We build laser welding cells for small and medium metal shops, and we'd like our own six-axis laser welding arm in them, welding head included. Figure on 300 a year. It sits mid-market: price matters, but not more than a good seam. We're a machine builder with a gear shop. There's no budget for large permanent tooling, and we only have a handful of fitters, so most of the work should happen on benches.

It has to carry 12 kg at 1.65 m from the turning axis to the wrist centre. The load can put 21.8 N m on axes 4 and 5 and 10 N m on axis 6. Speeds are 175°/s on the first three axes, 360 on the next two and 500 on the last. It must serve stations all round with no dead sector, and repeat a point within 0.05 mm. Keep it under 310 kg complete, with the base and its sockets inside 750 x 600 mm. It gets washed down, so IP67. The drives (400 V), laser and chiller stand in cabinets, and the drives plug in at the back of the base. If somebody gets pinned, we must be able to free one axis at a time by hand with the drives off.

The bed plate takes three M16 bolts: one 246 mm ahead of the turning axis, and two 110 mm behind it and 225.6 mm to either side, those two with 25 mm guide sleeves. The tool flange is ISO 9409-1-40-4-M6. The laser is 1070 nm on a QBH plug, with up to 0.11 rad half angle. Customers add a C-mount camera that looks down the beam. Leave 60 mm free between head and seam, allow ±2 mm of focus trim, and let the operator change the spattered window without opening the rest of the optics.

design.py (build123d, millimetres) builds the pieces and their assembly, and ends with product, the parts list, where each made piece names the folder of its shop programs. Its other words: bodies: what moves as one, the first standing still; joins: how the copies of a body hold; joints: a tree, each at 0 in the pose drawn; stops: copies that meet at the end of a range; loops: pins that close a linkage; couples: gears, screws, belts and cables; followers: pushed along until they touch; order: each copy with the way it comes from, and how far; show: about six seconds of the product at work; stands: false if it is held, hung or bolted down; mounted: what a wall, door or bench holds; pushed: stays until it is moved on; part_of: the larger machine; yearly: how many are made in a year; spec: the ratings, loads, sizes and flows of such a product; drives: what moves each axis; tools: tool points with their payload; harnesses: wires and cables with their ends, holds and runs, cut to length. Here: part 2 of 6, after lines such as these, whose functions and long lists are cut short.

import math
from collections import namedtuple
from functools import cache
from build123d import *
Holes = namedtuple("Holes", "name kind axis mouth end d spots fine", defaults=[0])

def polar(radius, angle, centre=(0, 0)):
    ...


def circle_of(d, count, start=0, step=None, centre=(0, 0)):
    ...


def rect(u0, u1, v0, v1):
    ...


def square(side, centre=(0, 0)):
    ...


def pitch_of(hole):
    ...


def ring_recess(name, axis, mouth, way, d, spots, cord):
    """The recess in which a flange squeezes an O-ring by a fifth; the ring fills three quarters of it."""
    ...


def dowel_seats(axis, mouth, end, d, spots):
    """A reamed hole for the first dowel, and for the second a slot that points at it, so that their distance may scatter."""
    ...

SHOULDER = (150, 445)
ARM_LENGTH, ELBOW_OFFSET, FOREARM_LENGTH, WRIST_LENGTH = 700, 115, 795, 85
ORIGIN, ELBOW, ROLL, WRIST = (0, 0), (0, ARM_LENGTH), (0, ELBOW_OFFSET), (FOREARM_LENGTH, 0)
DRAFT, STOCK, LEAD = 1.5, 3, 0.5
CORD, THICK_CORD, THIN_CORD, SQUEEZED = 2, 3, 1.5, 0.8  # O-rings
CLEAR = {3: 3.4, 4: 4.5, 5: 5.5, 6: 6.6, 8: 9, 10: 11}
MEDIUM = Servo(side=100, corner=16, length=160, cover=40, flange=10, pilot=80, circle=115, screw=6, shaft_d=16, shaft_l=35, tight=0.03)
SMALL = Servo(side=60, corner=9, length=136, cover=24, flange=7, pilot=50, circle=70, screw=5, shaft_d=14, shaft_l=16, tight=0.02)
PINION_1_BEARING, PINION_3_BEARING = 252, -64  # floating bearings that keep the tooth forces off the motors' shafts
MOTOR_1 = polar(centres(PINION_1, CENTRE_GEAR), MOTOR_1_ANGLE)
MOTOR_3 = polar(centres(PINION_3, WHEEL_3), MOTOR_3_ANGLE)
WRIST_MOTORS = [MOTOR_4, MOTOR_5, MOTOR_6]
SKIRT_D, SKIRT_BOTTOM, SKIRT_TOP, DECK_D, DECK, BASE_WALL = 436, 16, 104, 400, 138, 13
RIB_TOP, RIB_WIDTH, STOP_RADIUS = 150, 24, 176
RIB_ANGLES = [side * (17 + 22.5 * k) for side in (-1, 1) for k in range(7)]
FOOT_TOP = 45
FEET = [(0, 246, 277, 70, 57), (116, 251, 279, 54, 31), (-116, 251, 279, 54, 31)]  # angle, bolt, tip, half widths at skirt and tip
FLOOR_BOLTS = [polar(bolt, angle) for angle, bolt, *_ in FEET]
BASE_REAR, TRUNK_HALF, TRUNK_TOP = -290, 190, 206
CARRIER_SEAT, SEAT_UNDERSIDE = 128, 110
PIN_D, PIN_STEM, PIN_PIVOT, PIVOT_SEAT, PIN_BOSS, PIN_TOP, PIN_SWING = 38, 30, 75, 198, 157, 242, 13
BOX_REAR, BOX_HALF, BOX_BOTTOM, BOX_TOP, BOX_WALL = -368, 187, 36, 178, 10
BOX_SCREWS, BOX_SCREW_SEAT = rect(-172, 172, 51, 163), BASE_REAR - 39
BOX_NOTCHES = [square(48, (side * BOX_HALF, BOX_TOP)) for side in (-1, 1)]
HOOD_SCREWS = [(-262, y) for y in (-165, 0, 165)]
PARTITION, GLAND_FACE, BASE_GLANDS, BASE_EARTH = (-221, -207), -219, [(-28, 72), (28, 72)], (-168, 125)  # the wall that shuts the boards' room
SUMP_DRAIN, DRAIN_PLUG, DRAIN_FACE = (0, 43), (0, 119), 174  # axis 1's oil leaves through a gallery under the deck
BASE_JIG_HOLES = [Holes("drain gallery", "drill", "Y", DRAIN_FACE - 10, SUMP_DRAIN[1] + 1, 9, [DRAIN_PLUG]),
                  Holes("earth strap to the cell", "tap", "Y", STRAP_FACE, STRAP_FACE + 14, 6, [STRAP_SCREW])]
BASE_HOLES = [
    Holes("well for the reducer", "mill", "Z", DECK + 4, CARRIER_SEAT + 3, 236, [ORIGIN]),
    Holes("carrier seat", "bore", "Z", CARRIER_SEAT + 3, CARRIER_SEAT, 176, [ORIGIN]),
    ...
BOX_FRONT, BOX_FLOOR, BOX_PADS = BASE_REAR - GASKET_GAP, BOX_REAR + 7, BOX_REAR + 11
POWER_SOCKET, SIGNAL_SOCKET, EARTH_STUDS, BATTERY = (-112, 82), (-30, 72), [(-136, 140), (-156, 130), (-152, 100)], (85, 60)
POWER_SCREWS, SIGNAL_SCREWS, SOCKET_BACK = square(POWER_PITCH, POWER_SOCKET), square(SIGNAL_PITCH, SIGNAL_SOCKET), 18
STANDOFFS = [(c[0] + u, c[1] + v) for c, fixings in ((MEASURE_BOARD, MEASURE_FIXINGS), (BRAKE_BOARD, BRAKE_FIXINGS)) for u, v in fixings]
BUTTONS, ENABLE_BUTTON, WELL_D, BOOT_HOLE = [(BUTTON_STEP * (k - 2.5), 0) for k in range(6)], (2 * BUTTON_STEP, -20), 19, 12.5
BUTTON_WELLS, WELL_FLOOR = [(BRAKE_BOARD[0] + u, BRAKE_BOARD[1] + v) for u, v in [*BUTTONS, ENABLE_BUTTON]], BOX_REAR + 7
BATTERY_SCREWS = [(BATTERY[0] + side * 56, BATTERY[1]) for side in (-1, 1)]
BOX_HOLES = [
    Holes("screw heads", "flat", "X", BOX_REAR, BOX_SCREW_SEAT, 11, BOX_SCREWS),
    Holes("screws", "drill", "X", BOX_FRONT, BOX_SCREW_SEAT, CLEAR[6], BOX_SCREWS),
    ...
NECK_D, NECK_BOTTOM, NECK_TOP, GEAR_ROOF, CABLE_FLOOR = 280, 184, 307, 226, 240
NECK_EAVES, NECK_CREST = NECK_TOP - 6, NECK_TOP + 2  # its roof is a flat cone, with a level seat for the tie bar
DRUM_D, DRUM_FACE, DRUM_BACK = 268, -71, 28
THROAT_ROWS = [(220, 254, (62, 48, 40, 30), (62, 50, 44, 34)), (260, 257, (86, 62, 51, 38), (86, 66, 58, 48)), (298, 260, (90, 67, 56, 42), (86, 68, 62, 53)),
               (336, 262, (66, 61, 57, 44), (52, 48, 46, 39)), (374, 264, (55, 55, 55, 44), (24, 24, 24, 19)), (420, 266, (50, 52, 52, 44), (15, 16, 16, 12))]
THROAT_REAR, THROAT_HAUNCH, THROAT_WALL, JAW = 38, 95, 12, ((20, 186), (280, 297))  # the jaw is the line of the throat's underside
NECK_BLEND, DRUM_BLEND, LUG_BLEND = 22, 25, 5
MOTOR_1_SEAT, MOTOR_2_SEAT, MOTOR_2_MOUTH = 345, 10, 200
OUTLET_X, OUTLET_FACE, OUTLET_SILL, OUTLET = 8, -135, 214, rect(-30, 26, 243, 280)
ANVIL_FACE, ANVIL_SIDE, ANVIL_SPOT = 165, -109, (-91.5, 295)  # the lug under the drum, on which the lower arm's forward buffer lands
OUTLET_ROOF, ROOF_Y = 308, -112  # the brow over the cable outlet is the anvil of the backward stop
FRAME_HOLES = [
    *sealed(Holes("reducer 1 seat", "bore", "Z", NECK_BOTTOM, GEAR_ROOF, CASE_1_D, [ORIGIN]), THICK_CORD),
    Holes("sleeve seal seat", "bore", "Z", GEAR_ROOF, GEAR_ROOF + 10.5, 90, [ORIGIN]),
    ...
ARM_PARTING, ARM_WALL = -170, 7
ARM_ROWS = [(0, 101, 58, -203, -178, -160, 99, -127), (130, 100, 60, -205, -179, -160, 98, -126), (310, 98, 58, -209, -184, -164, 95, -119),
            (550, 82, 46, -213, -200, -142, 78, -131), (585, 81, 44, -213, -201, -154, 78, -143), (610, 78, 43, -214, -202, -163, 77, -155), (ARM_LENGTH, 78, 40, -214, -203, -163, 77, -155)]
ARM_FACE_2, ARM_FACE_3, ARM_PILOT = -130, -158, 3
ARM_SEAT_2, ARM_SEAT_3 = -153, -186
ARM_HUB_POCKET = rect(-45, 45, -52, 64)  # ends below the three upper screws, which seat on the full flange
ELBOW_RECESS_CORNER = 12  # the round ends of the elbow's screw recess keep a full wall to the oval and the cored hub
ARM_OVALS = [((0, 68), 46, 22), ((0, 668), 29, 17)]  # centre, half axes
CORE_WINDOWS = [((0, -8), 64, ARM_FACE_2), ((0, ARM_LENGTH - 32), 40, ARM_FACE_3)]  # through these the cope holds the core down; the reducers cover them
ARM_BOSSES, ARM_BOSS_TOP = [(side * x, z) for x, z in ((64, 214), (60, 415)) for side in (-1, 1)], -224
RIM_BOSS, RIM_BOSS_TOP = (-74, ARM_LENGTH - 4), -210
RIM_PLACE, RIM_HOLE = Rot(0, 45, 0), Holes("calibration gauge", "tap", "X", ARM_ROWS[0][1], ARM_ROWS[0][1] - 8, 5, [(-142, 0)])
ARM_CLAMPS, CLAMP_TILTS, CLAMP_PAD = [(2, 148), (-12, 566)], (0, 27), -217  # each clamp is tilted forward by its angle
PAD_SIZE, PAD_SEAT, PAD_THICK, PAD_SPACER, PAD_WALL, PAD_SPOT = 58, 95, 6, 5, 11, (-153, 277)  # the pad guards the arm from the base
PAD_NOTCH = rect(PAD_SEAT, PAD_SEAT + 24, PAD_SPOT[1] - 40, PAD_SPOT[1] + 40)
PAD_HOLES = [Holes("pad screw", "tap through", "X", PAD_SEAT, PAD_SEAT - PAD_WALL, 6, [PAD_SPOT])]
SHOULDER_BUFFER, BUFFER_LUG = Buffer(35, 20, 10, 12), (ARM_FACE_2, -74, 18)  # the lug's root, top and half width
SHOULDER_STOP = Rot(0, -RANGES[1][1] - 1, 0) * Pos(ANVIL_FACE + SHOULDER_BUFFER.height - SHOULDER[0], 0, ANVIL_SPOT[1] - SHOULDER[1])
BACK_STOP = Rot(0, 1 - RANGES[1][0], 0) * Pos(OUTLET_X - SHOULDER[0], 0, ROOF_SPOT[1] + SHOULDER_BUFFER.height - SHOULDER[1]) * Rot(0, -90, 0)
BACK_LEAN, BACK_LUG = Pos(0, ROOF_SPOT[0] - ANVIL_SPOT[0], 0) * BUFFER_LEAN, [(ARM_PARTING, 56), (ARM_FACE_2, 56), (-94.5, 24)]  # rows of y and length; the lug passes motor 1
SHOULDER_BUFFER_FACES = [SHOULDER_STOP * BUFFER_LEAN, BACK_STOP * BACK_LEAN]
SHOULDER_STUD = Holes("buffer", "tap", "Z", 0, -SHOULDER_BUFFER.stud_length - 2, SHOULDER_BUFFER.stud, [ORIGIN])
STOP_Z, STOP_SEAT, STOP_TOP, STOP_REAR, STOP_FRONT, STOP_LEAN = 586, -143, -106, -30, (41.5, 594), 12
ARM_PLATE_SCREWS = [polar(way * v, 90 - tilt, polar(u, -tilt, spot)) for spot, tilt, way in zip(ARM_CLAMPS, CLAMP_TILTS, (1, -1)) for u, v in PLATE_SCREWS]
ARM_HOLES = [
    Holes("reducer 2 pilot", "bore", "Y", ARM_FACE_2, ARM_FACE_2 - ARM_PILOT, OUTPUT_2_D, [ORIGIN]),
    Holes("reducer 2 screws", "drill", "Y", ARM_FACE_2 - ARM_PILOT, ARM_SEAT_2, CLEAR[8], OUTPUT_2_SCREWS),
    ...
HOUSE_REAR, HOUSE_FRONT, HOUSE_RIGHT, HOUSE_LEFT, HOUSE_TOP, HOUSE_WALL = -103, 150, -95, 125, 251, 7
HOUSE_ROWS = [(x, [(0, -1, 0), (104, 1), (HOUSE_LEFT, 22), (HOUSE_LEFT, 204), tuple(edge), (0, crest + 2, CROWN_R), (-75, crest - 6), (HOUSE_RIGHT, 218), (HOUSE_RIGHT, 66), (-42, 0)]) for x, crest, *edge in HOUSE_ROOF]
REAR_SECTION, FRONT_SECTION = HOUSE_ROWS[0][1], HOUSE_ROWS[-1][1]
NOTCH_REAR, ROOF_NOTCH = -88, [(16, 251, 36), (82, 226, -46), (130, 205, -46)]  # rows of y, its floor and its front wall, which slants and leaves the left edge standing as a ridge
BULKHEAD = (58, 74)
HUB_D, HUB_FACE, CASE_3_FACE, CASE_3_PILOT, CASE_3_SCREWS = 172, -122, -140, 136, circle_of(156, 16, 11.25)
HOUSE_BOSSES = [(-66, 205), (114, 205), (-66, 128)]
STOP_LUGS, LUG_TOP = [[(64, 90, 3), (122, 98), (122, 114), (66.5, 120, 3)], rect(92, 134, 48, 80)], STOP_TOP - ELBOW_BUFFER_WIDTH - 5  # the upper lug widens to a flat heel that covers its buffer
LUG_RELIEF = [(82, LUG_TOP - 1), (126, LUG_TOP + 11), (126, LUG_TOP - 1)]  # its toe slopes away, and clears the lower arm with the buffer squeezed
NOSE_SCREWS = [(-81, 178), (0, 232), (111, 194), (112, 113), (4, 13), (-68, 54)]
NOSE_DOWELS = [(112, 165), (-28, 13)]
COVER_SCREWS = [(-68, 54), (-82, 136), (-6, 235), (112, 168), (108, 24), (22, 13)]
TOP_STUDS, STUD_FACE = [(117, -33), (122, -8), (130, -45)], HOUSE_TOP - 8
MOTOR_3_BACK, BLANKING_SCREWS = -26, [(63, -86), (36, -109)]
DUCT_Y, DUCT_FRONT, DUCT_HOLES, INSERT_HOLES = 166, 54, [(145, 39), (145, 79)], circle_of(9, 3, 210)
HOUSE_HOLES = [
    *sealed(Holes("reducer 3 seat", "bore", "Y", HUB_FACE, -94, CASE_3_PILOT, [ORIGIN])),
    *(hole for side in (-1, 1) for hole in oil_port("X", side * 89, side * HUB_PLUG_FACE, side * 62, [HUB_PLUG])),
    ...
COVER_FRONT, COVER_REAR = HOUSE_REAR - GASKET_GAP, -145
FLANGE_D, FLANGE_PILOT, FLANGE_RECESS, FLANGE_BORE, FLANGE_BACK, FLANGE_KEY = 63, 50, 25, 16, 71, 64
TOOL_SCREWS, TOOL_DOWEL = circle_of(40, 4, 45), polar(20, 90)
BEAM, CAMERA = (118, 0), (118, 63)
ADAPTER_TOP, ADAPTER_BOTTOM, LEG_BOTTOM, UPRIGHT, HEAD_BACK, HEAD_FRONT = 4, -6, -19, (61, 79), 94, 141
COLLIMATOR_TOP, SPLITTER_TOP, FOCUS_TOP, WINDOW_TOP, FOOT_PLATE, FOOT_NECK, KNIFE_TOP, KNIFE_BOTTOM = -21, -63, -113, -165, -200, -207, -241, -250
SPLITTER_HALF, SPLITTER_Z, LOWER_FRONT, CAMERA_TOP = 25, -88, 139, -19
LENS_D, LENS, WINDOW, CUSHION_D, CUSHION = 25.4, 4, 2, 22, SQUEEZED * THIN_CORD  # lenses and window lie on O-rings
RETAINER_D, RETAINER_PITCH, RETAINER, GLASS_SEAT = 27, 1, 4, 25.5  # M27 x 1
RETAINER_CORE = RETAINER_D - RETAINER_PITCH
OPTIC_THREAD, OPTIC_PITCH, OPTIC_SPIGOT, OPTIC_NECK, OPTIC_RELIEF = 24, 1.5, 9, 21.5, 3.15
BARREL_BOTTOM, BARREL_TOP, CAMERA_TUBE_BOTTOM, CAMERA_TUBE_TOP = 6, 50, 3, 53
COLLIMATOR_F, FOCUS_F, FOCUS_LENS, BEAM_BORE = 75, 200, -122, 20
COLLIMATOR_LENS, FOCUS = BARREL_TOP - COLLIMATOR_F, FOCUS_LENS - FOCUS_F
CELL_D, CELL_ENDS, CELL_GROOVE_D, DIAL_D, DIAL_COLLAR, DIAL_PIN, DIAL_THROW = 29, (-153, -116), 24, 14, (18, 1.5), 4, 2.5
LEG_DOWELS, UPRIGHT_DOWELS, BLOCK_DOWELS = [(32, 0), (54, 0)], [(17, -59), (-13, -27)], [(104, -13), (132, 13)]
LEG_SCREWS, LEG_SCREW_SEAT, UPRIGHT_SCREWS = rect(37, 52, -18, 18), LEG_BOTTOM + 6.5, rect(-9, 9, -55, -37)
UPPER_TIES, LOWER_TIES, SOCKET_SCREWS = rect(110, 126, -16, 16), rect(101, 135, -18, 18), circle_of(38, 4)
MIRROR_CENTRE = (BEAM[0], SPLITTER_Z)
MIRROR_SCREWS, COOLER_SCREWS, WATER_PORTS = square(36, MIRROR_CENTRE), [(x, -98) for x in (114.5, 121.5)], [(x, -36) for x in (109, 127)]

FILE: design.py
ELBOW_SCREWS, CAMERA_SCREWS = [(x, -75) for x in (104, 132)], [(BEAM[0] + side * 13, CAMERA[1] - 14) for side in (-1, 1)]
CAMERA_WAIST, CAMERA_GAP = 77, rect(SPLITTER_HALF + 6, SPLITTER_HALF + 15, -79, SPLITTER_TOP)  # the elbow's screws sit in the gap behind its flange
FOLD_ANGLE, FOLD_FACE, FOLD_CENTRE = 45, -112, (BEAM[0], -18)  # the elbow's face for the camera mirror's plate, in a frame turned about x
FOLD_SCREWS = [(BEAM[0] + side * 15.5, FOLD_CENTRE[1]) for side in (-1, 1)]
FOLD_JACKS, FOLD_GAP = [(BEAM[0] + u, FOLD_CENTRE[1] + v) for u, v in ((-13.5, 10), (13.5, 10), (0, -15.5))], 0.5  # three screws push and two pull, to aim the camera; an O-ring shuts the gap
FOLD_BACK = FOLD_FACE - FOLD_GAP - 5
SPLIT_FACE = round(SPLITTER_Z * math.sin(math.radians(FOLD_ANGLE)), 1)  # the beam splitter's coated face, in the same frame
# The elliptical plate is bonded to a ledge all round the beam's hole, so that its edge and its glue lie outside the beam
SPLIT_CENTRE, SPLIT_SIZE, SPLIT_SLOPE, SPLIT_TIP = (BEAM[0], SPLIT_FACE + 1), (25, 35.4), SPLIT_FACE + 0.2, 15
SPLIT_ENDS = circle_of(SPLIT_SIZE[1] - SPLIT_SIZE[0], 2, 90, centre=SPLIT_CENTRE)
WAIST_TOP, WAIST_NOTCHES = -188, [*(rect(106, 130, side * 17, side * 30) for side in (-1, 1)), rect(LOWER_FRONT - 5, LOWER_FRONT + 8, -13, 13)]
CAMERA_GROOVE, CAMERA_GROOVE_FLOOR, CAMERA_PLINTH = rect(92, 144, -46, -26), CAMERA[1] + 21, SPLITTER_TOP + 7
FOCUS_COVER, DRAWER_FLOOR, DRAWER_HALF, DRAWER_SCREWS = (0, -148), -178, 14.5, [(y, -182) for y in (-11, 11)]
DIAL_FACE, DIAL_SCREWS, HOSE_MOUNT, CAMERA_BLANK = LOWER_FRONT + 5, circle_of(25, 3, 30), (103, -54), (79, -38)
KNIFE_SCREWS, AIR_PORT, NOZZLE_Z, NOZZLE_SCREWS = [(BEAM[0] + side * 11, 8) for side in (-1, 1)], (-14, (KNIFE_TOP + KNIFE_BOTTOM) / 2), -244.5, (-5, 2)
KNIFE_BACK, KNIFE_FRONT = 104, 136
# A sawn slit, wider than the aperture above it, blows a sheet of air along a channel that is open below and at its far end
KNIFE_APERTURE, CHANNEL_HALF, CHANNEL_START, CHANNEL_ROOF, CHANNEL_CORNER = 13, 8, -10.5, KNIFE_TOP - 2.5, 2.5
SLIT, SLIT_SAW = 0.4, 10
KNIFE_CHANNEL, SLIT_PATH = rect(BEAM[0] - CHANNEL_HALF, BEAM[0] + CHANNEL_HALF, CHANNEL_START, 26), [(BEAM[0] + side * 2.8, CHANNEL_START + 1.8) for side in (-1, 1)]
KNIFE_LIP = rect(-24, -18.5, KNIFE_BOTTOM + 4, KNIFE_TOP + 5)  # a step leaves a thin lip along its near edge
COOLER_TOP, COOLER_DROP, COOLER_END, GALLERY, FOCUS_NECK = -79, 55, 136, (-36, -90), -124
CAMERA_TUBE_D, CAMERA_LOCKS = 35, [(0, z) for z in (22, 32, 42)]
BRACKET_HALF, BRACKET_SLOPE = 32, [(UPRIGHT[1], COLLIMATOR_TOP), (UPRIGHT[0], ADAPTER_BOTTOM)]
ADAPTER_PLAN = [(-33, -BRACKET_HALF, 30), (UPRIGHT[0], -BRACKET_HALF, 1), (UPRIGHT[0], BRACKET_HALF, 1), (-33, BRACKET_HALF, 30)]
HEAD_BRACKET_PLAN = [(23, ADAPTER_BOTTOM), (23, LEG_BOTTOM), (UPRIGHT[0], LEG_BOTTOM), (UPRIGHT[0], -65), (UPRIGHT[1], -65), *BRACKET_SLOPE]
HEAD_SPACER_PLAN = rect(UPRIGHT[1], HEAD_BACK, -64, COLLIMATOR_TOP)
COLLIMATOR_PLAN, SPLITTER_PLAN, SPLITTER_PLATE_PLAN = rect(HEAD_BACK, HEAD_FRONT, -23, 23), rect(HEAD_BACK + 1, HEAD_FRONT, -SPLITTER_HALF, SPLITTER_HALF), square(45, MIRROR_CENTRE)
COOLER_PLAN, CAMERA_ELBOW_PLAN, CAMERA_BLOCK_PLAN = rect(100, COOLER_END, -102, COOLER_TOP), rect(SPLITTER_HALF, CAMERA_WAIST, FOCUS_TOP, SPLITTER_TOP), rect(99, 137, CAMERA[1] - 20, CAMERA[1] + 26)
CAMERA_PLINTH_PLAN = rect(97, 139, CAMERA[1] - 22, CAMERA[1] + 26)
MIRROR_PLATE_PLAN, MIRROR_SEAT_D, SPLITTER_SEAT_D = rect(99, 137, FOLD_CENTRE[1] - 21, FOLD_CENTRE[1] + 14), 20.5, 32
DRAWER_TOP, DRAWER_SLOT = WINDOW_TOP - 0.2, rect(100, 160, -DRAWER_HALF - 0.15, DRAWER_HALF + 0.15)
DRAWER_TRAY, DRAWER_FRONT, DRAWER_BACK = rect(-DRAWER_HALF, DRAWER_HALF, DRAWER_FLOOR, DRAWER_TOP), rect(-21, 21, -186, DRAWER_TOP), 103
WINDOW_FACE, DRAWER_LEAD = WINDOW_TOP - CUSHION - RETAINER, 0.8  # the glass lies under a retaining ring, and only the O-ring on that touches the roof
KNIFE_BODY, KNIFE_EAR = rect(-24, 20, KNIFE_BOTTOM, KNIFE_TOP), KNIFE_FRONT - 3
KNIFE_PLAN = [(-24, KNIFE_BOTTOM), (22, KNIFE_BOTTOM), (39, -222, 2), (25, -214, 2), (17, -214, 2), (10, -238, 6), (-24, -238)]
# The gas nozzle is a round bar along its own z, with a flat on the knife; its screws pass above its middle and its gallery runs below
NOZZLE_D, NOZZLE_ENDS, NOZZLE_FLAT, NOZZLE_OFFSET, NOZZLE_SEAT = 13, (-11, 15), 5.2, 2, 1.8
NOZZLE_SPOTS, GAS_PORT = [(-NOZZLE_OFFSET, y) for y in NOZZLE_SCREWS], (0, NOZZLE_OFFSET)
GAS_AXIS = (KNIFE_FRONT + NOZZLE_FLAT, NOZZLE_Z - NOZZLE_OFFSET)
GAS_AIM = Pos(GAS_PORT) * Rot(0, 0, round(math.degrees(math.atan2(GAS_AXIS[0] - BEAM[0], GAS_AXIS[1] - NOZZLE_OFFSET - FOCUS))))  # the outlets point at the focus
GAS_OUTLETS = Holes("gas outlets", "drill", "Y", 6, 0.4, 3, [(0, z) for z in (-4.8, 0, 4.8)])
ADAPTER_HOLES = [
    Holes("flange pilot", "bore", "Z", ADAPTER_TOP, 0, FLANGE_PILOT, [ORIGIN]),
    Holes("tool screws", "drill", "Z", 0, ADAPTER_BOTTOM, CLEAR[6], TOOL_SCREWS),
    Holes("tool dowel", "ream", "Z", 0, ADAPTER_BOTTOM - 1, 6, [TOOL_DOWEL[::-1]]),
    Holes("bracket screws", "tap through", "Z", ADAPTER_TOP, ADAPTER_BOTTOM, 6, LEG_SCREWS),
    Holes("bracket dowels", "ream", "Z", ADAPTER_BOTTOM, ADAPTER_BOTTOM + 7, 6, LEG_DOWELS),
]
HEAD_BRACKET_HOLES = [Holes("leg screws", "drill", "Z", ADAPTER_BOTTOM, LEG_BOTTOM, CLEAR[6], LEG_SCREWS), Holes("screw heads", "flat", "Z", LEG_BOTTOM, LEG_SCREW_SEAT, 11, LEG_SCREWS),
                      *dowel_seats("Z", ADAPTER_BOTTOM, ADAPTER_BOTTOM - 7, 6, LEG_DOWELS),
                      Holes("head screws", "drill", "X", UPRIGHT[1], UPRIGHT[0], CLEAR[5], UPRIGHT_SCREWS), Holes("head dowels", "ream", "X", UPRIGHT[1], UPRIGHT[1] - 6, 4, UPRIGHT_DOWELS)]
HEAD_SPACER_HOLES = [Holes("head screws", "drill", "X", HEAD_BACK, UPRIGHT[1], CLEAR[5], UPRIGHT_SCREWS), Holes("accessory holes", "tap", "Y", -26, -20, 3, [(x, z) for x in (83, 90) for z in (-29, -43, -57)]),
                     Holes("head dowels", "ream", "X", HEAD_BACK, HEAD_BACK - 6, 4, UPRIGHT_DOWELS), *dowel_seats("X", UPRIGHT[1], UPRIGHT[1] + 6, 4, UPRIGHT_DOWELS)]
COLLIMATOR_HOLES = [
    Holes("lens seat", "bore", "Z", COLLIMATOR_TOP, COLLIMATOR_LENS - LENS / 2 - CUSHION, GLASS_SEAT, [BEAM]),
    Holes("beam", "drill", "Z", COLLIMATOR_LENS - LENS / 2, SPLITTER_TOP, BEAM_BORE, [BEAM]),
    *dowel_seats("X", HEAD_BACK, HEAD_BACK + 6, 4, UPRIGHT_DOWELS),
    *dowel_seats("Z", SPLITTER_TOP, SPLITTER_TOP + 6, 4, BLOCK_DOWELS),
    Holes("tie screw heads", "flat", "Z", COLLIMATOR_TOP, SPLITTER_TOP + 34, 7.5, UPPER_TIES),
    Holes("tie screws", "drill", "Z", SPLITTER_TOP + 34, SPLITTER_TOP, CLEAR[4], UPPER_TIES),
    Holes("socket screws", "tap", "Z", COLLIMATOR_TOP, COLLIMATOR_TOP - 8, 3, circle_of(38, 4, centre=BEAM)),
    Holes("head screws", "tap", "X", HEAD_BACK, HEAD_BACK + 9, 5, UPRIGHT_SCREWS),
    Holes("accessory holes", "tap", "X", HEAD_FRONT, HEAD_FRONT - 5, 3, rect(-12, 12, -54, -34)),
    Holes("accessory holes", "tap", "Y", -23, -18, 3, [(102, -27), (134, -27), (118, -38), (134, -52), HOSE_MOUNT]),
]
SPLITTER_HOLES = [
    Holes("beam", "drill", "Z", SPLITTER_TOP, FOCUS_TOP, BEAM_BORE, [BEAM]),
    Holes("upper tie screws", "tap", "Z", SPLITTER_TOP, SPLITTER_TOP - 7.5, 4, UPPER_TIES),
    Holes("lower tie screws", "tap", "Z", FOCUS_TOP, FOCUS_TOP + 7.5, 4, UPPER_TIES),
    Holes("splitter room", "bore", "Y", -SPLITTER_HALF, SPLIT_TIP + 2, SPLITTER_SEAT_D, [MIRROR_CENTRE]),
    *(Holes("block dowels", "ream", "Z", face, face + way * 6, 4, BLOCK_DOWELS) for face, way in ((SPLITTER_TOP, -1), (FOCUS_TOP, 1))),
    Holes("splitter plate screws", "tap", "Y", -SPLITTER_HALF, 7 - SPLITTER_HALF, 3, MIRROR_SCREWS),
    Holes("camera's view", "drill", "Y", SPLITTER_HALF, SPLIT_TIP + 2, 14, [MIRROR_CENTRE]),
    Holes("camera elbow screws", "tap", "Y", SPLITTER_HALF, SPLITTER_HALF - 7, 3, ELBOW_SCREWS),
]
SPLITTER_PLATE_HOLES = [Holes("screws", "drill", "Y", -30, -SPLITTER_HALF, CLEAR[3], MIRROR_SCREWS), Holes("cooler screws", "tap", "Y", -30, -24, 3, COOLER_SCREWS),
                        Holes("beam", "flat", "Z", SPLITTER_Z + SPLITTER_SEAT_D / 2, SPLITTER_Z - SPLITTER_SEAT_D / 2, BEAM_BORE + 1, [BEAM])]  # it lies in the shadow of the bore above
SPLIT_HOLES = [Holes("beam splitter seat", "slot", "Z", SPLIT_SLOPE, SPLIT_FACE + WINDOW, SPLIT_SIZE[0] + 0.1, SPLIT_ENDS)]
COOLER_HOLES = [Holes("screws", "drill", "Y", -30, -41.5, CLEAR[3], COOLER_SCREWS), Holes("water ports", "tap", "Z", COOLER_TOP, COOLER_TOP - 10, 5, WATER_PORTS),
                Holes("gallery plug", "tap", "X", COOLER_END, COOLER_END - 5.5, 5, [GALLERY]), Holes("gallery", "flat", "X", COOLER_END - 5.5, 109, 3, [GALLERY])]
CAMERA_ELBOW_HOLES = [
    Holes("view across", "flat", "Y", SPLITTER_HALF, CAMERA[1], 14, [MIRROR_CENTRE]),
    Holes("view upward", "flat", "Z", SPLITTER_TOP, SPLITTER_Z, 13, [CAMERA]),
    Holes("screws", "drill", "Y", SPLITTER_HALF, CAMERA_GAP[0][0], CLEAR[3], ELBOW_SCREWS),
    Holes("ways for the screws", "flat", "Y", CAMERA_WAIST, CAMERA_GAP[0][0] + 4, 6, ELBOW_SCREWS),
    Holes("camera block screws", "tap", "Z", SPLITTER_TOP, SPLITTER_TOP - 6, 3, CAMERA_SCREWS),
    Holes("accessory hole", "tap", "X", 137, 131, 3, [(31, -103)]),
]
FOLD_HOLES = [Holes("mirror room", "flat", "Z", FOLD_FACE, FOLD_FACE + 11, 21, [FOLD_CENTRE]), Holes("mirror plate screws", "tap", "Z", FOLD_FACE, FOLD_FACE + 8, 3, FOLD_SCREWS),
              ring_recess("mirror room", "Z", FOLD_FACE - FOLD_GAP, 1, CUSHION_D, [FOLD_CENTRE], THIN_CORD)]
FOLD_PLATE_HOLES = [Holes("pull screws", "drill", "Z", FOLD_FACE - FOLD_GAP, FOLD_BACK, CLEAR[3], FOLD_SCREWS), Holes("push screws", "tap through", "Z", FOLD_FACE - FOLD_GAP, FOLD_BACK, 3, FOLD_JACKS)]
CAMERA_BLOCK_HOLES = [
    Holes("camera thread", "tap", "Z", CAMERA_TOP, CAMERA_TOP - 12, OPTIC_THREAD, [CAMERA], OPTIC_PITCH),
    Holes("view", "drill", "Z", SPLITTER_TOP, CAMERA_TOP - 16, 14, [CAMERA]),
    Holes("blanking screw", "tap", "X", 137, 130, 3, [CAMERA_BLANK]),
    Holes("screw heads", "flat", "Z", CAMERA_TOP, SPLITTER_TOP + 25, 6.5, CAMERA_SCREWS),
    Holes("screws", "drill", "Z", SPLITTER_TOP, SPLITTER_TOP + 25, CLEAR[3], CAMERA_SCREWS),
]
FOCUS_HOLES = [
    Holes("lens cell's bore", "bore", "Z", FOCUS_TOP, CELL_ENDS[0] - DIAL_THROW - 0.5, CELL_D, [BEAM]),
    Holes("beam", "drill", "Z", CELL_ENDS[0] - DIAL_THROW, WINDOW_TOP, BEAM_BORE, [BEAM]),
    *dowel_seats("Z", FOCUS_TOP, FOCUS_TOP - 6, 4, BLOCK_DOWELS),
    Holes("upper tie screws", "drill", "Z", FOCUS_TOP, FOCUS_TOP - 44, CLEAR[4], UPPER_TIES),
    Holes("tie screw heads", "flat", "Z", WINDOW_TOP, FOCUS_TOP - 44, 8, UPPER_TIES),
    Holes("lower tie screws", "tap", "Z", WINDOW_TOP, WINDOW_TOP + 10, 4, LOWER_TIES),
    Holes("cooler screws", "tap", "Y", -22, -16.5, 3, [(x, z - COOLER_DROP) for x, z in COOLER_SCREWS]),
    Holes("dial", "ream", "X", LOWER_FRONT, BEAM[0] + 11, DIAL_D, [FOCUS_COVER]),
    Holes("cover screws", "tap", "X", LOWER_FRONT, LOWER_FRONT - 6.5, 3, [(u, FOCUS_COVER[1] + v) for u, v in DIAL_SCREWS]),
]
WINDOW_HOLES = [Holes("beam", "drill", "Z", DRAWER_FLOOR, FOOT_PLATE, 18, [BEAM]), Holes("tie screws", "drill", "Z", WINDOW_TOP, FOOT_PLATE, CLEAR[4], LOWER_TIES),
                Holes("drawer screws", "tap", "X", LOWER_FRONT, LOWER_FRONT - 7, 3, DRAWER_SCREWS),
                Holes("vent for the air knife's draught", "drill", "Y", -22, -8, 7, [(BEAM[0], -194)]), Holes("accessory holes", "tap", "Y", -22, -18, 3, [(x, -170) for x in (107, 129)])]
DRAWER_HOLES = [Holes("window seat", "mill", "Z", DRAWER_TOP, WINDOW_FACE - WINDOW - CUSHION, RETAINER_CORE, [BEAM]), Holes("beam", "drill", "Z", WINDOW_FACE - WINDOW, DRAWER_FLOOR, BEAM_BORE, [BEAM]),
                Holes("retaining ring", "thread", "Z", DRAWER_TOP, WINDOW_FACE - 1.5 * RETAINER_PITCH, RETAINER_D, [BEAM], RETAINER_PITCH),
                Holes("screws", "drill", "X", LOWER_FRONT + 15, LOWER_FRONT, CLEAR[3], DRAWER_SCREWS)]
HEAD_FOOT_HOLES = [Holes("beam", "drill", "Z", KNIFE_TOP, FOOT_PLATE, 16, [BEAM]), Holes("tie screws", "drill", "Z", FOOT_PLATE, FOOT_NECK, CLEAR[4], LOWER_TIES),
                   Holes("air knife screws", "tap", "Z", KNIFE_TOP, KNIFE_TOP + 8, 3, KNIFE_SCREWS)]
KNIFE_HOLES = [
    Holes("beam", "drill", "Z", KNIFE_BOTTOM, KNIFE_TOP, KNIFE_APERTURE, [BEAM]),
    Holes("screws", "drill", "Z", KNIFE_BOTTOM, KNIFE_TOP, CLEAR[3], KNIFE_SCREWS),
    Holes("air port", "tap", "X", KNIFE_BACK, KNIFE_BACK + 6, 5, [AIR_PORT]),
    Holes("air gallery", "flat", "X", KNIFE_BACK + 7, BEAM[0] + CHANNEL_HALF, 4.2, [AIR_PORT]),
    Holes("gas nozzle screws", "tap", "X", KNIFE_FRONT, KNIFE_FRONT - 6.5, 3, [(y, NOZZLE_Z) for y in NOZZLE_SCREWS]),
    Holes("hose tie holes", "drill", "X", KNIFE_FRONT, KNIFE_FRONT - 5, 4.5, [(19, -227), (29, -225)]),
]
NOZZLE_HOLES = [Holes("screw heads", "flat", "X", NOZZLE_D / 2, NOZZLE_SEAT, 6, NOZZLE_SPOTS), Holes("screws", "drill", "X", -NOZZLE_FLAT, NOZZLE_SEAT, CLEAR[3], NOZZLE_SPOTS),
                Holes("gas port", "tap", "Z", NOZZLE_ENDS[1], NOZZLE_ENDS[1] - 5.5, 5, [GAS_PORT]), Holes("gas gallery", "flat", "Z", NOZZLE_ENDS[1] - 6, NOZZLE_ENDS[0] + 3, 3, [GAS_PORT])]
CAMERA_TUBE_HOLES = [Holes("lock screws", "tap through", "X", CAMERA_TUBE_D / 2, 7, 4, CAMERA_LOCKS)]
BARREL_LOCK = Holes("lock screw", "tap through", "X", 21, 10, 4, [(0, BARREL_BOTTOM + 6)])
DIAL_HOLES = [Holes("pin", "ream", "Z", BEAM[0] + CELL_D / 2 + 0.3, LOWER_FRONT + 2.2, DIAL_PIN, [(DIAL_THROW, 0)]),
              Holes("screwdriver slot and pointer", "slot", "Z", DIAL_FACE, DIAL_FACE - 1.5, 1.587, [(-3, 0), (DIAL_D / 2, 0)])]
FOCUS_COVER_HOLES = [Holes("screws", "drill", "Z", DIAL_FACE, LOWER_FRONT, CLEAR[3], DIAL_SCREWS),
                     *(Holes("tick", "slot", "Z", DIAL_FACE, DIAL_FACE - 0.3, 0.794, [polar(r, angle) for r in (DIAL_D / 2, 9 if angle % 90 else 12)]) for angle in range(-90, 91, 15))]
SOCKET_HOLES = [Holes("screw flutes", "flat", "Z", BARREL_BOTTOM, COLLIMATOR_TOP + 6, 8, SOCKET_SCREWS), Holes("screws", "drill", "Z", COLLIMATOR_TOP, COLLIMATOR_TOP + 6, CLEAR[3], SOCKET_SCREWS)]

# ======== Features; each works on the part that is being built
ADD, CUT = Mode.ADD, Mode.SUBTRACT
WAYS = {"X": Vector(1, 0, 0), "Y": Vector(0, 1, 0), "Z": Vector(0, 0, 1)}


def point(axis, level, spot=ORIGIN):
    u, v = spot[:2]
    return Vector({"X": (level, u, v), "Y": (u, level, v), "Z": (u, v, level)}[axis])


def seat(axis, level=0, spot=ORIGIN, way=1, turn=0):
    """A place whose z runs along the axis, or against it."""
    return Plane(point(axis, level, spot), x_dir=point(axis, 0, (1, 0)), z_dir=WAYS[axis] * way).location * Rot(0, 0, turn)


def outline(corners, r=0):
    """A polygon whose corners are rounded by r, or by their own third number, as far as its sides allow."""
    points = [Vector(c[:2]) for c in corners]
    sides = [b - a for a, b in zip(points, points[1:] + points[:1])]
    turns = [math.radians(sides[k - 1].get_angle(side)) for k, side in enumerate(sides)]
    backs = [(c[2] if len(c) > 2 else r) * math.tan(turn / 2) for c, turn in zip(corners, turns)]
    room = [0.96 * side.length / max(a + b, 1e-9) for side, a, b in zip(sides, backs, backs[1:] + backs[:1])]
    bends = []
    for k, p in enumerate(points):
        back, before, after = backs[k] * min(1, room[k - 1], room[k]), sides[k - 1].normalized(), sides[k].normalized()
        bends.append([p - before * back, p + (after - before).normalized() * back * math.tan(turns[k] / 4), p + after * back] if back else [p])
    edges = []
    for bend, following in zip(bends, bends[1:] + bends[:1]):
        edges += [Edge.make_three_point_arc(*bend)] if len(bend) > 1 else []
        edges.append(Edge.make_line(bend[-1], following[0]))
    return Face(Wire(edges))


def plane_across(axis, level):
    return seat(axis, level, way=-1 if axis == "Y" else 1)


def section(axis, level, corners, r=0):
    return plane_across(axis, level) * outline(corners, r)


def inset(corners, by):
    """The polygon with every side moved inward."""
    points = [Vector(c[:2]) for c in corners]
    hand = math.copysign(1, sum(a.cross(b).Z for a, b in zip(points, points[1:] + points[:1])))
    moved = []
    for k, p in enumerate(points):
        m, n = (Vector(0, 0, hand).cross(side).normalized() for side in (p - points[k - 1], points[(k + 1) % len(points)] - p))
        q = p + (m + n) * (by / (1 + m.dot(n)))
        moved.append((q.X, q.Y, *corners[k][2:]))
    return moved


def prism(axis, start, end, corners, r=0, mode=ADD):
    return extrude(section(axis, start, corners, r), end - start, dir=WAYS[axis], mode=mode)


def lofted(axis, rows, r=0, mode=ADD):
    return loft([section(axis, level, corners, r) for level, corners in rows], ruled=True, mode=mode)


def drafted(axis, start, end, corners, r, edge=0, mode=ADD, draft=DRAFT):
    """A cast block that narrows from start to end, where its edge is rounded."""
    block = lofted(axis, [(start, corners), (end, inset(corners, abs(end - start) * math.tan(math.radians(draft))))], r, Mode.PRIVATE).solid()
    if edge:
        block = block.fillet(edge, [e for e in block.edges() if abs(e.center().dot(WAYS[axis]) - end) < 0.01])
    return block if mode == Mode.PRIVATE else add(block, mode=mode)


def turned(axis, profile, spots=(ORIGIN,), mode=ADD):
    """Revolves a closed profile of (diameter, level) about each spot."""
    ring = revolve(Plane.XZ * outline([(p[0] / 2, *p[1:]) for p in profile]), Axis.Z, mode=Mode.PRIVATE).solid()
    rings = [seat(axis, 0, spot, turn=37) * ring for spot in spots]
    return rings[0] if mode == Mode.PRIVATE else add(rings, mode=mode)


def rod(axis, d, start, end, spots=(ORIGIN,), mode=ADD):
    return turned(axis, [(0, start), (d, start), (d, end), (0, end)], spots, mode)


def boss(axis, d, start, end, spots, edge=2, mode=ADD):
    """Cast bosses, d across at their free end."""
    return turned(axis, [(0, start), (d + abs(end - start) / 6, start), (d, end, edge), (0, end)], spots, mode)


def blend_in(limb, r):
    """Adds a limb to a casting, with a fillet all round its root."""
    add(limb)
    fillet(edges(Select.NEW), r)


def slot_face(a, b, width):
    with BuildSketch(mode=Mode.PRIVATE) as sketch:
        SlotCenterPoint((Vector(a) + Vector(b)) / 2, b, width)
    return sketch.face()


def drill(holes):
    for hole in holes:
        way, d, mouth, end = math.copysign(1, hole.end - hole.mouth), hole.d, hole.mouth, hole.end
        if hole.kind == "slot":
            add(extrude(plane_across(hole.axis, mouth) * slot_face(*hole.spots, d), end - mouth, dir=WAYS[hole.axis], mode=Mode.PRIVATE), mode=CUT)
            continue
        wall = [(d + 2 * LEAD, mouth), (d, mouth + way * LEAD)] if hole.kind == "bore" else [(d, mouth)]
        floor = [(0, end)]
        if hole.kind == "tap":
            core, below = d - pitch_of(hole), end + way * 2 * pitch_of(hole)
            floor = [(core, end), (core, below), (0, below + way * 0.3 * core)]
        turned(hole.axis, [(0, mouth), *wall, (d, end), *floor], hole.spots, CUT)


def stepped(start, outside, inside=(), lead=LEAD):
    """The profile of a turned piece from runs of (diameter, up to level), with a lead-in on every outer corner."""
    def run(steps):
        levels = [start] + [level for _, level in steps]
        return [(d, z) for (d, _), a, b in zip(steps, levels, levels[1:]) for z in (a, b)]
    corners = [Vector(d / 2, z) for d, z in run(outside) + run(inside or [(0, outside[-1][1])])[::-1]]
    profile = []
    for k, p in enumerate(corners):
        before, after = p - corners[k - 1], corners[(k + 1) % len(corners)] - p
        if p.X and before.cross(after).Z > 0 and min(before.length, after.length) > 2.2 * lead:
            profile += [p - before.normalized() * lead, p + after.normalized() * lead]
        else:
            profile.append(p)
    return [(2 * p.X, p.Y) for p in profile]


# ======== Castings; a body is the outside as cast, with its stock, and a room is what the core leaves hollow
def foot_plan(tip, wide, narrow, nose):
    return [(150, -wide), (205, -wide, 0), (tip, -narrow, nose), (tip, narrow, nose), (205, wide, 0), (150, wide)]


def foot_pocket(wide, narrow, grow=0):
    plan = [(207, 17 - wide), (300, 12 - narrow), (300, narrow - 12), (207, wide - 17)] if narrow > 40 else [(212, -25), (300, -48), (300, 48), (212, 25)]
    mouth = [(x - 8, y * 1.12) for x, y in plan]
    return lofted("Z", [(FOOT_TOP - 3 * grow, inset(plan, -grow)), (PIN_BOSS + 5, inset(mouth, -grow))], 8, Mode.PRIVATE)


def pin_slot(mode, grow=0):
    rows = [(PIN_PIVOT - 22 - grow, 16, 20), (PIN_BOSS + 1, 18, 35)]
    return lofted("Z", [(z, inset(rect(STOP_RADIUS - a, STOP_RADIUS + a, -b, b), -grow)) for z, a, b in rows], 14, mode)


@cache
def base_body():
    with BuildPart() as part:
        rear = BASE_REAR - STOCK
        lofted("Z", [(SKIRT_BOTTOM, rect(rear - 2.5, -100, -TRUNK_HALF - 3, TRUNK_HALF + 3)), (118, rect(rear - 0.5, -135, -TRUNK_HALF - 1, TRUNK_HALF + 1)),
                     (TRUNK_TOP - 13, rect(rear + 1, -180, 1 - TRUNK_HALF, TRUNK_HALF - 1)), (TRUNK_TOP, rect(rear + 1.5, -190, 12 - TRUNK_HALF, TRUNK_HALF - 12))], 4)
        turned("Z", [(0, DECK - 8), (DECK_D - 6, DECK - 8), (DECK_D + 50, TRUNK_TOP + 1), (0, TRUNK_TOP + 1)], mode=CUT)
        turned("Z", [(0, SKIRT_BOTTOM), (SKIRT_D, SKIRT_BOTTOM), (SKIRT_D - 5, SKIRT_TOP, 8), (DECK_D, DECK, 6), (0, DECK)])
        for angle, _, tip, wide, narrow in FEET:
            rows = [(SKIRT_BOTTOM, foot_plan(tip, wide, narrow, 14)), (FOOT_TOP + 3, foot_plan(tip - 1, wide - 1, narrow - 1, 14)), (DECK - 2, [(x - 14, *rest) for x, *rest in foot_plan(215, wide - 4, wide - 7, 4)])]
            add(Rot(0, 0, angle) * lofted("Z", rows, 4, Mode.PRIVATE))
        drafted("Z", DECK - 10, PIN_BOSS, rect(150, 202, -45, 45), 14, 3)
        for angle, _, _, wide, narrow in FEET:
            add(Rot(0, 0, angle) * foot_pocket(wide, narrow), mode=CUT)
        pin_slot(CUT)
        rib = drafted("Z", DECK - 4, RIB_TOP, [(121, -8), (195, -RIB_WIDTH / 2), (195, RIB_WIDTH / 2), (121, 8)], 3, mode=Mode.PRIVATE, draft=4)
        add([Rot(0, 0, angle) * rib for angle in RIB_ANGLES])
        boss("Z", 44, SKIRT_BOTTOM, -STOCK, FLOOR_BOLTS)
        for side in (-1, 1):
            drafted("Z", SKIRT_BOTTOM, 6, rect(258, FEET[0][2] - 0.5, side * 8, side * 36), 3, 2, draft=8)
    return part.part

@cache
def base_rooms():
    """The boards' room behind the partition, and the cables' room before it."""
    with BuildPart() as part:
        inside, roof = TRUNK_HALF - BASE_WALL, TRUNK_TOP - BASE_WALL
        prism("Y", -inside, inside, [(BASE_REAR + 12, SKIRT_BOTTOM + BASE_WALL), (-122, SKIRT_BOTTOM + BASE_WALL), (-150, 116), (-198, roof), (BASE_REAR + 12, roof)], 6)
        turned("Z", [(0, DECK - 14), (DECK_D + 18, DECK - 14), (DECK_D + 78, TRUNK_TOP), (0, TRUNK_TOP)], mode=CUT)
        turned("Z", [(0, SKIRT_BOTTOM), (SKIRT_D - 2 * BASE_WALL, SKIRT_BOTTOM), (SKIRT_D - 5 - 2 * BASE_WALL, SKIRT_TOP - 2, 10), (DECK_D - 16, DECK - 13, 8),
                     (262, DECK - 13, 8), (215, SEAT_UNDERSIDE - STOCK, 8), (0, SEAT_UNDERSIDE - STOCK)])
        prism("X", BASE_REAR - 8, BASE_REAR + 20, rect(-160, 160, BOX_BOTTOM + 8, BOX_TOP - 8), 12)
        rod("X", 24, BASE_REAR, BASE_REAR + 22, BOX_SCREWS, CUT)
        for angle, _, _, wide, narrow in FEET:
            add(Rot(0, 0, angle) * foot_pocket(wide, narrow, BASE_WALL + 1), mode=CUT)
        pin_slot(CUT, BASE_WALL)
        rod("X", 26, 132, 160, [(0, PIN_PIVOT)], CUT)
        rod("Z", 20, roof - 7, TRUNK_TOP, HOOD_SCREWS, CUT)
        prism("Y", 95, SKIRT_D / 2, rect(-14, 14, DRAIN_PLUG[1] - 14, DECK + 10), 11, CUT)
        prism("X", *PARTITION, square(500), mode=CUT)
    return part.solids().sort_by(Axis.X)


def make_base():
    with BuildPart() as part:
        add(base_body())
        add(base_rooms(), mode=CUT)
        prism("X", BASE_REAR - 10, BASE_REAR, square(500), mode=CUT)
        prism("Z", -10, 0, square(700), mode=CUT)
        drill(BASE_HOLES + BASE_JIG_HOLES)
    return part.part


BOX_PLAN = rect(-BOX_HALF, BOX_HALF, BOX_BOTTOM, BOX_TOP)


@cache
def box_body():
    with BuildPart() as part:
        drafted("X", BOX_FRONT + STOCK, BOX_REAR - 2, BOX_PLAN, 10, 7)
        for notch in BOX_NOTCHES:
            drafted("X", BOX_REAR - 4, BOX_SCREW_SEAT - 2, notch, 6, 2, CUT)
    return part.part


@cache
def box_room():
    with BuildPart() as part:
        drafted("X", BOX_FRONT + STOCK, BOX_FLOOR, inset(BOX_PLAN, BOX_WALL), 6, 3, draft=0)
        for y, z in BOX_SCREWS:
            prism("X", BOX_REAR, BASE_REAR + 5, square(24, (y + math.copysign(3, y), z + math.copysign(3, z - 100))), 8, CUT)
        for notch in BOX_NOTCHES:
            prism("X", BOX_REAR, BASE_REAR + 5, inset(notch, -7), 10, CUT)
        rod("X", 10, BOX_REAR, BOX_PADS + 1.5, STANDOFFS + BATTERY_SCREWS + EARTH_STUDS + POWER_SCREWS + SIGNAL_SCREWS, CUT)  # bosses keep every tapped hole blind
        rod("X", WELL_D + 8, BOX_REAR, BOX_PADS + 1.5, BUTTON_WELLS, CUT)
    return part.part


def make_connector_box():
    with BuildPart() as part:
        add(box_body())
        add(box_room(), mode=CUT)
        prism("X", BOX_FRONT, BOX_FRONT + 10, square(500), mode=CUT)
        prism("X", BOX_REAR - 10, BOX_REAR, square(500), mode=CUT)
        drill(BOX_HOLES)
    return part.part


CHIN_SLOT, NECK_WINDOW, TOP_OPENING = rect(-3, 19, 280, 332), rect(56, 86, 213, 233), rect(-32, 20, -34, 46)
TOP_PAD = [(122, 556), (200, 546), (182, 592), (140, 597)]
ANVIL_ROWS = [(-50, 118, 148, 268), (ANVIL_SIDE, 138, 154, 278)]  # y, x of its heel and of its keel, and z of the keel: a wedge that thins to its tip
GAUGE_PAD_ANGLE, GAUGE_PAD = -46, [(NECK_BOTTOM + 2, 136, 24), (199, 141.5, 22), (238, 138, 1)]  # rows of z, radius and half width of the three-cornered flat on the neck


def frame_drum(mode=ADD):
    return turned("Y", [(0, DRUM_FACE - STOCK), (DRUM_D - 8, DRUM_FACE - STOCK, 4), (DRUM_D, 0, 300), (DRUM_D - 3, DRUM_BACK, 9), (0, DRUM_BACK)], [SHOULDER], mode)


def throat_section(row, wall):
    z, chin, *flanks = row
    rear, front, sides = THROAT_REAR + wall, chin - wall, []
    for side, widths in zip((-1, 1), flanks):
        haunch, waist, cheek, corner = (side * max(width - wall, 6) for width in widths)
        sides.append([(rear + 7, 0.55 * haunch), (rear + 26, 0.94 * haunch), (THROAT_HAUNCH, haunch), (ANVIL_FACE, waist), (front - 32, cheek), (front - 5, corner), (front - 1, corner / 2)])
    return Face(Wire([Edge.make_spline([point("Z", z, spot) for spot in ((rear, 0), *sides[0], (front, 0), *sides[1][::-1])], periodic=True)]))


def throat(wall=0):
    with BuildPart() as part:
        loft([throat_section(row, wall) for row in THROAT_ROWS])
        lofted("X", [(x, [(-120, z + wall + 4), (0, z + wall, 600), (120, z + wall + 4), (120, 100), (-120, 100)]) for x, z in JAW], mode=CUT)
        fillet(edges(Select.NEW), 8 - wall / 3)
    return part.part


@cache
def frame_body():
    with BuildPart() as part:
        turned("Z", [(0, NECK_BOTTOM - 6), (NECK_D, NECK_BOTTOM - 6), (NECK_D, 204, 30), (NECK_D - 6, 280, 28), (244, NECK_EAVES, 24), (0, NECK_CREST)])
        blend_in(throat(), NECK_BLEND)
        blend_in(frame_drum(Mode.PRIVATE), DRUM_BLEND)
        lean = math.tan(math.radians(DRAFT))
        anvil = lofted("Y", [(y, [(heel, 313), (keel, low), (face, low), (face, 313)]) for y, heel, keel, low in ANVIL_ROWS for face in [ANVIL_FACE + (y - ANVIL_SPOT[0]) * lean]], 4, Mode.PRIVATE).solid()
        blend_in(anvil.fillet(2, anvil.edges().group_by(Axis.Y)[0]), LUG_BLEND)
        x, y = MOTOR_1
        pedestal = [(x - 66, 285, 40), (x - 26, 240), (x + 62, 240), (x + 64, MOTOR_1_SEAT + 5, 5), (x - 66, MOTOR_1_SEAT + 5, 5)]
        for side in (-1, 1):
            drafted("Y", 0, side * 44, [(160, 256), (224, 256), (224, 264), (217, 265), (217, 277), (160, 264)], 2)
            drafted("Y", 0, y + side * 63, pedestal, 12, 4)
            drafted("Y", 0, side * 9, [(-130, 205), (-192, 219), (-192, 240), (-160, 290), (-130, 290)], 5, 2)  # stop lug
            drafted("Y", 0, 18 if side > 0 else -42, TOP_PAD, 6, 4)
        brow = [(level, [(OUTLET_X - half - 22, 272), (OUTLET_X + half + 12, 272), (OUTLET_X + half, OUTLET_ROOF + level * lean, 20), (OUTLET_X - half, OUTLET_ROOF + level * lean, 20)])
                for level, half in ((0, 27), (OUTLET_FACE - STOCK, 24))]
        add(lofted("Y", brow, 0, Mode.PRIVATE) & turned("Z", [(0, 270), (NECK_D - 6, 270), (NECK_D - 10, OUTLET_ROOF, 10), (0, OUTLET_ROOF + 2)], mode=Mode.PRIVATE))
        add(Rot(0, 0, GAUGE_PAD_ANGLE) * lofted("Z", [(z, [(128, -half - 22), (radius, -half), (radius, half), (128, half + 22)]) for z, radius, half in GAUGE_PAD], 0, Mode.PRIVATE))
        drafted("Z", NECK_EAVES, NECK_TOP, rect(-19, 19, 36, 83), 4)
        drafted("Y", -140, -104, NECK_WINDOW, 6, mode=CUT, draft=3)
        prism("X", -150, 150, [(-150, NECK_BOTTOM - 2), (0, NECK_BOTTOM - 5), (150, NECK_BOTTOM - 2), (150, 170), (-150, 170)], mode=CUT)
    return part.part


@cache
def frame_rooms():
    with BuildPart() as cables:
        turned("Z", [(0, CABLE_FLOOR), (NECK_D - 28, CABLE_FLOOR, 5), (NECK_D - 30, 275, 18), (228, NECK_EAVES - 9, 14), (0, NECK_CREST - 10)])
        add(throat(THROAT_WALL))
        split(bisect_by=Plane.XY.offset(CABLE_FLOOR))
        rod("Y", DRUM_D, DRUM_FACE, -DRUM_FACE, [SHOULDER], CUT)
        prism("Y", OUTLET_FACE - 8, 0, OUTLET, 14)
        prism("Z", CABLE_FLOOR + 5, 322, TOP_OPENING, 18)
        prism("X", 236, 268, CHIN_SLOT, 9)
        prism("Z", CABLE_FLOOR - 5, MOTOR_1_SEAT, square(118, MOTOR_1), 40, CUT)
    with BuildPart() as motor_2:
        turned("Y", [(0, MOTOR_2_SEAT + STOCK), (166, MOTOR_2_SEAT + STOCK), (172, -16, 6), (204, -42, 5), (238, -42, 8), (240, 12, 8), (MOTOR_2_MOUTH, DRUM_BACK - 8), (MOTOR_2_MOUTH + 2, 56), (0, 56)], [SHOULDER])
    with BuildPart() as reducer_2:
        turned("Y", [(0, DRUM_FACE - STOCK), (182, DRUM_FACE - STOCK), (180, -46, 5), (122, -18, 8), (102, -4), (102, MOTOR_2_SEAT + STOCK), (0, MOTOR_2_SEAT + STOCK)], [SHOULDER])
    with BuildPart() as motor_1:
        turned("Z", [(0, 262), (92, 262, 12), (102, MOTOR_1_SEAT + 6), (0, MOTOR_1_SEAT + 6)], [MOTOR_1])
    return cables.part, motor_2.part, reducer_2.part, motor_1.part


def make_turning_frame():
    with BuildPart() as part:
        add(frame_body())
        for room in frame_rooms():
            add(room, mode=CUT)
        prism("Z", NECK_BOTTOM - 10, NECK_BOTTOM, square(400), mode=CUT)
        prism("Z", MOTOR_1_SEAT, MOTOR_1_SEAT + 10, square(140, MOTOR_1), mode=CUT)
        rod("Y", DRUM_D - 14, DRUM_FACE - 40, DRUM_FACE, [SHOULDER], CUT)
        prism("Y", OUTLET_FACE - 10, OUTLET_FACE, rect(OUTLET_X - 55, OUTLET_X + 55, OUTLET_SILL, 325), mode=CUT)
        drill(FRAME_HOLES)
    return part.part


def arm_half(row):
    _, half, face, outer, chamfer_y, crease, back, inner = row
    lean = math.tan(math.radians(DRAFT))
    return [(face, outer, 10), (half - lean * (ARM_PARTING - chamfer_y), chamfer_y, 7), (half, ARM_PARTING, 0), (half - lean * (crease - ARM_PARTING), crease, 0), (back, inner, 5)]


def arm_section(row):
    return arm_half(row) + [(-x, y, r) for x, y, r in arm_half(row)[::-1]]


def screw_recess(centre, small, large, floor, keep, corner=0):
    """The curved pocket in which a ring of screws lies; corner rounds its ends."""
    with BuildPart() as part:
        blend = 0 if corner else 3
        turned("Y", [(small - 5, -220), (small, floor, blend), (large, floor, blend), (large + 4, -220)], [centre])
        drafted("Y", -221, floor + 1, keep, 3, mode=Mode.INTERSECT, draft=3)
        if corner:
            fillet([e for e in edges().filter_by_position(Axis.Y, -219, floor - 1) if e.center().Z < centre[1]], corner)
            fillet(faces().sort_by(Axis.Y)[-1].edges(), 3)
    return part.part


def shoulder_recess():
    return screw_recess(ORIGIN, 128, 182, ARM_SEAT_2 - 5, rect(-120, 120, -120, 34))


@cache
def arm_body():
    with BuildPart() as part:
        lofted("Z", [(row[0], arm_section(row)) for row in ARM_ROWS])
        for row, way in ((ARM_ROWS[0], 1), (ARM_ROWS[-1], -1)):
            revolve(section("Z", row[0], [(0, row[3], 0), *arm_half(row), (0, row[7], 0)]), Axis((0, 0, row[0]), (0, way, 0)), 180)
        add(shoulder_recess(), mode=CUT)
        add(screw_recess(ELBOW, 74, 134, ARM_SEAT_3 - 7, rect(-100, 100, ARM_LENGTH - 24, ARM_LENGTH + 100), ELBOW_RECESS_CORNER), mode=CUT)
        boss("Y", 24, -190, ARM_BOSS_TOP, ARM_BOSSES, 3)
        boss("Y", 18, -202, CLAMP_PAD, ARM_PLATE_SCREWS)
        boss("Y", 10, ARM_PARTING, RIM_BOSS_TOP, [RIM_BOSS], 3)
        drafted("Y", -158, STOP_SEAT + STOCK, rect(STOP_REAR - 2, STOP_FRONT[0] + 2, STOP_Z - 16, STOP_Z + 17), 4)
        root, top, half = BUFFER_LUG
        rows = [(y, inset(rect(0, length, -half, half), (y - ANVIL_SPOT[0]) * math.tan(math.radians(DRAFT)))) for y, length in ((root, 95), (top, 24))]
        add(SHOULDER_STOP * lofted("Y", rows, 3, Mode.PRIVATE))
        rows = [(y, inset(rect(0, length, -half - 3, half + 3), (y - ROOF_Y) * math.tan(math.radians(DRAFT)))) for y, length in BACK_LUG]
        add(BACK_STOP * lofted("Y", rows, 3, Mode.PRIVATE))
    return part.part


@cache
def arm_room():
    with BuildPart() as part:
        rows = [(42, *ARM_ROWS[0][1:7], ARM_SEAT_2 + 5), (96, *ARM_ROWS[1][1:7], ARM_SEAT_2 + 5), *ARM_ROWS[1:4], (568, *ARM_ROWS[4][1:7], -152), ARM_ROWS[5], (ARM_LENGTH - 32, *ARM_ROWS[6][1:7], -166)]
        lofted("Z", [(z, inset([(face, outer), (half - 1, chamfer_y), (back, inner), (-back, inner), (1 - half, chamfer_y), (-face, outer)], ARM_WALL)) for z, half, face, outer, chamfer_y, _, back, inner in rows], 5)
        prism("Y", -195, -146, ARM_HUB_POCKET, 43)
        prism("Y", -206, -174, rect(-27, 27, ARM_LENGTH - 60, ARM_LENGTH + 27), 26)
        rod("Y", 18, -212, -198, ARM_PLATE_SCREWS[2:], CUT)
        rib = [(x, rect(crest, -110, -6, 6)) for x, crest in ((-120, -136), (30, -162), (140, -136))]  # behind the buffer's lug
        add(SHOULDER_STOP * lofted("X", rib, 4, Mode.PRIVATE), mode=CUT)
        prism("X", PAD_SEAT - PAD_WALL, PAD_SEAT, square(100, PAD_SPOT), 10, CUT)
        for centre, d, face in CORE_WINDOWS:
            rod("Y", d, ARM_PARTING - 10, face + STOCK, [centre])
        for centre, across, along in ARM_OVALS:
            with BuildSketch(Plane.XZ.offset(190)):
                with Locations(centre):
                    Ellipse(across, along)
            extrude(amount=27)
    return part.part


def make_lower_arm():
    with BuildPart() as part:
        add(arm_body())
        add(arm_room(), mode=CUT)
        rod("Y", 232, ARM_FACE_2, ARM_FACE_2 + 15, mode=CUT)
        rod("Y", 176, ARM_FACE_3, ARM_FACE_3 + 15, [ELBOW], CUT)
        prism("Y", STOP_SEAT, STOP_SEAT + 20, rect(-95, 95, STOP_Z - 18, STOP_Z + 18), mode=CUT)
        prism("Y", -200, -100, PAD_NOTCH, 9.5, CUT)
        drill(ARM_HOLES + PAD_HOLES)
        with Locations(RIM_PLACE):
            drill([RIM_HOLE])
        with Locations(SHOULDER_BUFFER_FACES):
            drill([SHOULDER_STUD])
    return part.part


MOTOR_3_PLATE = [(-62, 0), (MOTOR_3[0] - 58, MOTOR_3[1] - 60), (MOTOR_3[0] + 58, MOTOR_3[1] - 60), (84, 0), (70, 30), (-50, 30)]


def house_shell(wall=0):
    loft([section("X", x, inset(corners, wall), 12 - wall / 2) for x, corners in HOUSE_ROWS])
    rows = [(y, NOTCH_REAR - wall, floor - 1.2 * wall, front + 1.5 * wall) for y, floor, front in ROOF_NOTCH]
    lofted("Y", [(y, [(rear - 8, z + 60), (rear, z), (front, z), (front + 14, z + 60)]) for y, rear, z, front in rows], 4, CUT)


@cache
def house_body():
    with BuildPart() as part:
        house_shell()
        for x, way in ((HOUSE_REAR, -1), (HOUSE_FRONT, 1)):
            prism("Z", -10, HOUSE_TOP + 10, [(x + way * 2, -140), (x + way * 5, 0), (x + way * 2, 140), (x + way * 9, 140), (x + way * 9, -140)], mode=CUT)
        turned("Y", [(0, HUB_FACE - STOCK), (HUB_D, HUB_FACE - STOCK), (HUB_D + 7, 0), (0, 0)])
        drafted("Y", 0, MOTOR_3_BACK, MOTOR_3_PLATE, 14, 4)
        drafted("Y", 0, STOCK, square(MEDIUM.side + 2, MOTOR_3), 8, draft=10)
        for lug in STOP_LUGS:
            drafted("Y", -75, LUG_TOP, lug, 6, 2)
        prism("Z", 86, 124, LUG_RELIEF, mode=CUT)
        boss("Y", 18, HOUSE_RIGHT + 4, HOUSE_RIGHT - 8, HOUSE_BOSSES)
        drafted("Y", HOUSE_LEFT - 12, DUCT_Y, rect(-40, DUCT_FRONT + 2, 17, 101), 8, 4)  # cable duct
    return part.part


@cache
def house_rooms():
    with BuildPart() as motors:
        house_shell(HOUSE_WALL)
        prism("X", BULKHEAD[0] - 2, HOUSE_FRONT + 10, square(600), mode=CUT)
        prism("Y", 100, DUCT_Y - 6, rect(-33, DUCT_FRONT - 8, 23, 95), 3)
        rod("Y", 18, HOUSE_RIGHT, HOUSE_RIGHT + 13, HOUSE_BOSSES, CUT)
        turned("Y", [(0, -100), (150, -100), (146, -66, 8), (116, -56, 8), (112, -8, 8), (0, -8)], mode=CUT)
        rod("X", 18, HOUSE_REAR - 7, HOUSE_REAR + 22, COVER_SCREWS, CUT)
    with BuildPart() as gears:
        house_shell(HOUSE_WALL)
        prism("X", HOUSE_REAR - 10, BULKHEAD[1], square(600), mode=CUT)
        rod("X", 18, HOUSE_FRONT - 22, HOUSE_FRONT + 7, NOSE_SCREWS + NOSE_DOWELS, CUT)
        rod("Z", 18, STUD_FACE - 16, HOUSE_TOP, TOP_STUDS, CUT)
        rod("Y", 18, HOUSE_RIGHT, HOUSE_RIGHT + 13, HOUSE_BOSSES, CUT)
    with BuildPart() as reducer:
        turned("Y", [(0, HUB_FACE - STOCK), (130, HUB_FACE - STOCK), (128, -72, 5), (100, -62, 5), (96, -20, 8), (0, -20)])
        boss("Y", 50, -15, PINION_3_BEARING - 3, [MOTOR_3], mode=CUT)
    return motors.part, gears.part, reducer.part


def make_elbow_housing():
    with BuildPart() as part:
        add(house_body())
        for room in house_rooms():
            add(room, mode=CUT)
        prism("X", HOUSE_REAR - 10, HOUSE_REAR, square(600), mode=CUT)
        prism("X", HOUSE_FRONT, HOUSE_FRONT + 10, square(600), mode=CUT)
        rod("Y", HUB_D + 4, HUB_FACE - 10, HUB_FACE, mode=CUT)
        prism("Y", 0, 10, square(MEDIUM.side + 4, MOTOR_3), mode=CUT)
        for centre in WRIST_MOTORS:
            prism("X", BULKHEAD[0] - 3, BULKHEAD[0], square(SMALL.side + 2, centre), 6, CUT)
        drill(HOUSE_HOLES)
    return part.part


def cover_dome(wall):
    rows = [(COVER_FRONT + STOCK, 0, 0), (COVER_FRONT - 14, 1, 5), (COVER_FRONT - 28 + wall / 2, 5, 22), (COVER_REAR + wall, 18, 50)]
    return lofted("X", [(x, [(y, 120 + (z - 120) * (1 - drop / 180), *r) for y, z, *r in inset(REAR_SECTION[1:], side + 1.3 * wall)]) for x, side, drop in rows], 12)


@cache
def cover_body():
    with BuildPart() as part:
        cover_dome(0)
    return part.part


@cache
def cover_room():
    with BuildPart() as part:
        cover_dome(5)
        rod("X", 19, COVER_REAR, HOUSE_REAR + 5, COVER_SCREWS, CUT)
    return part.part
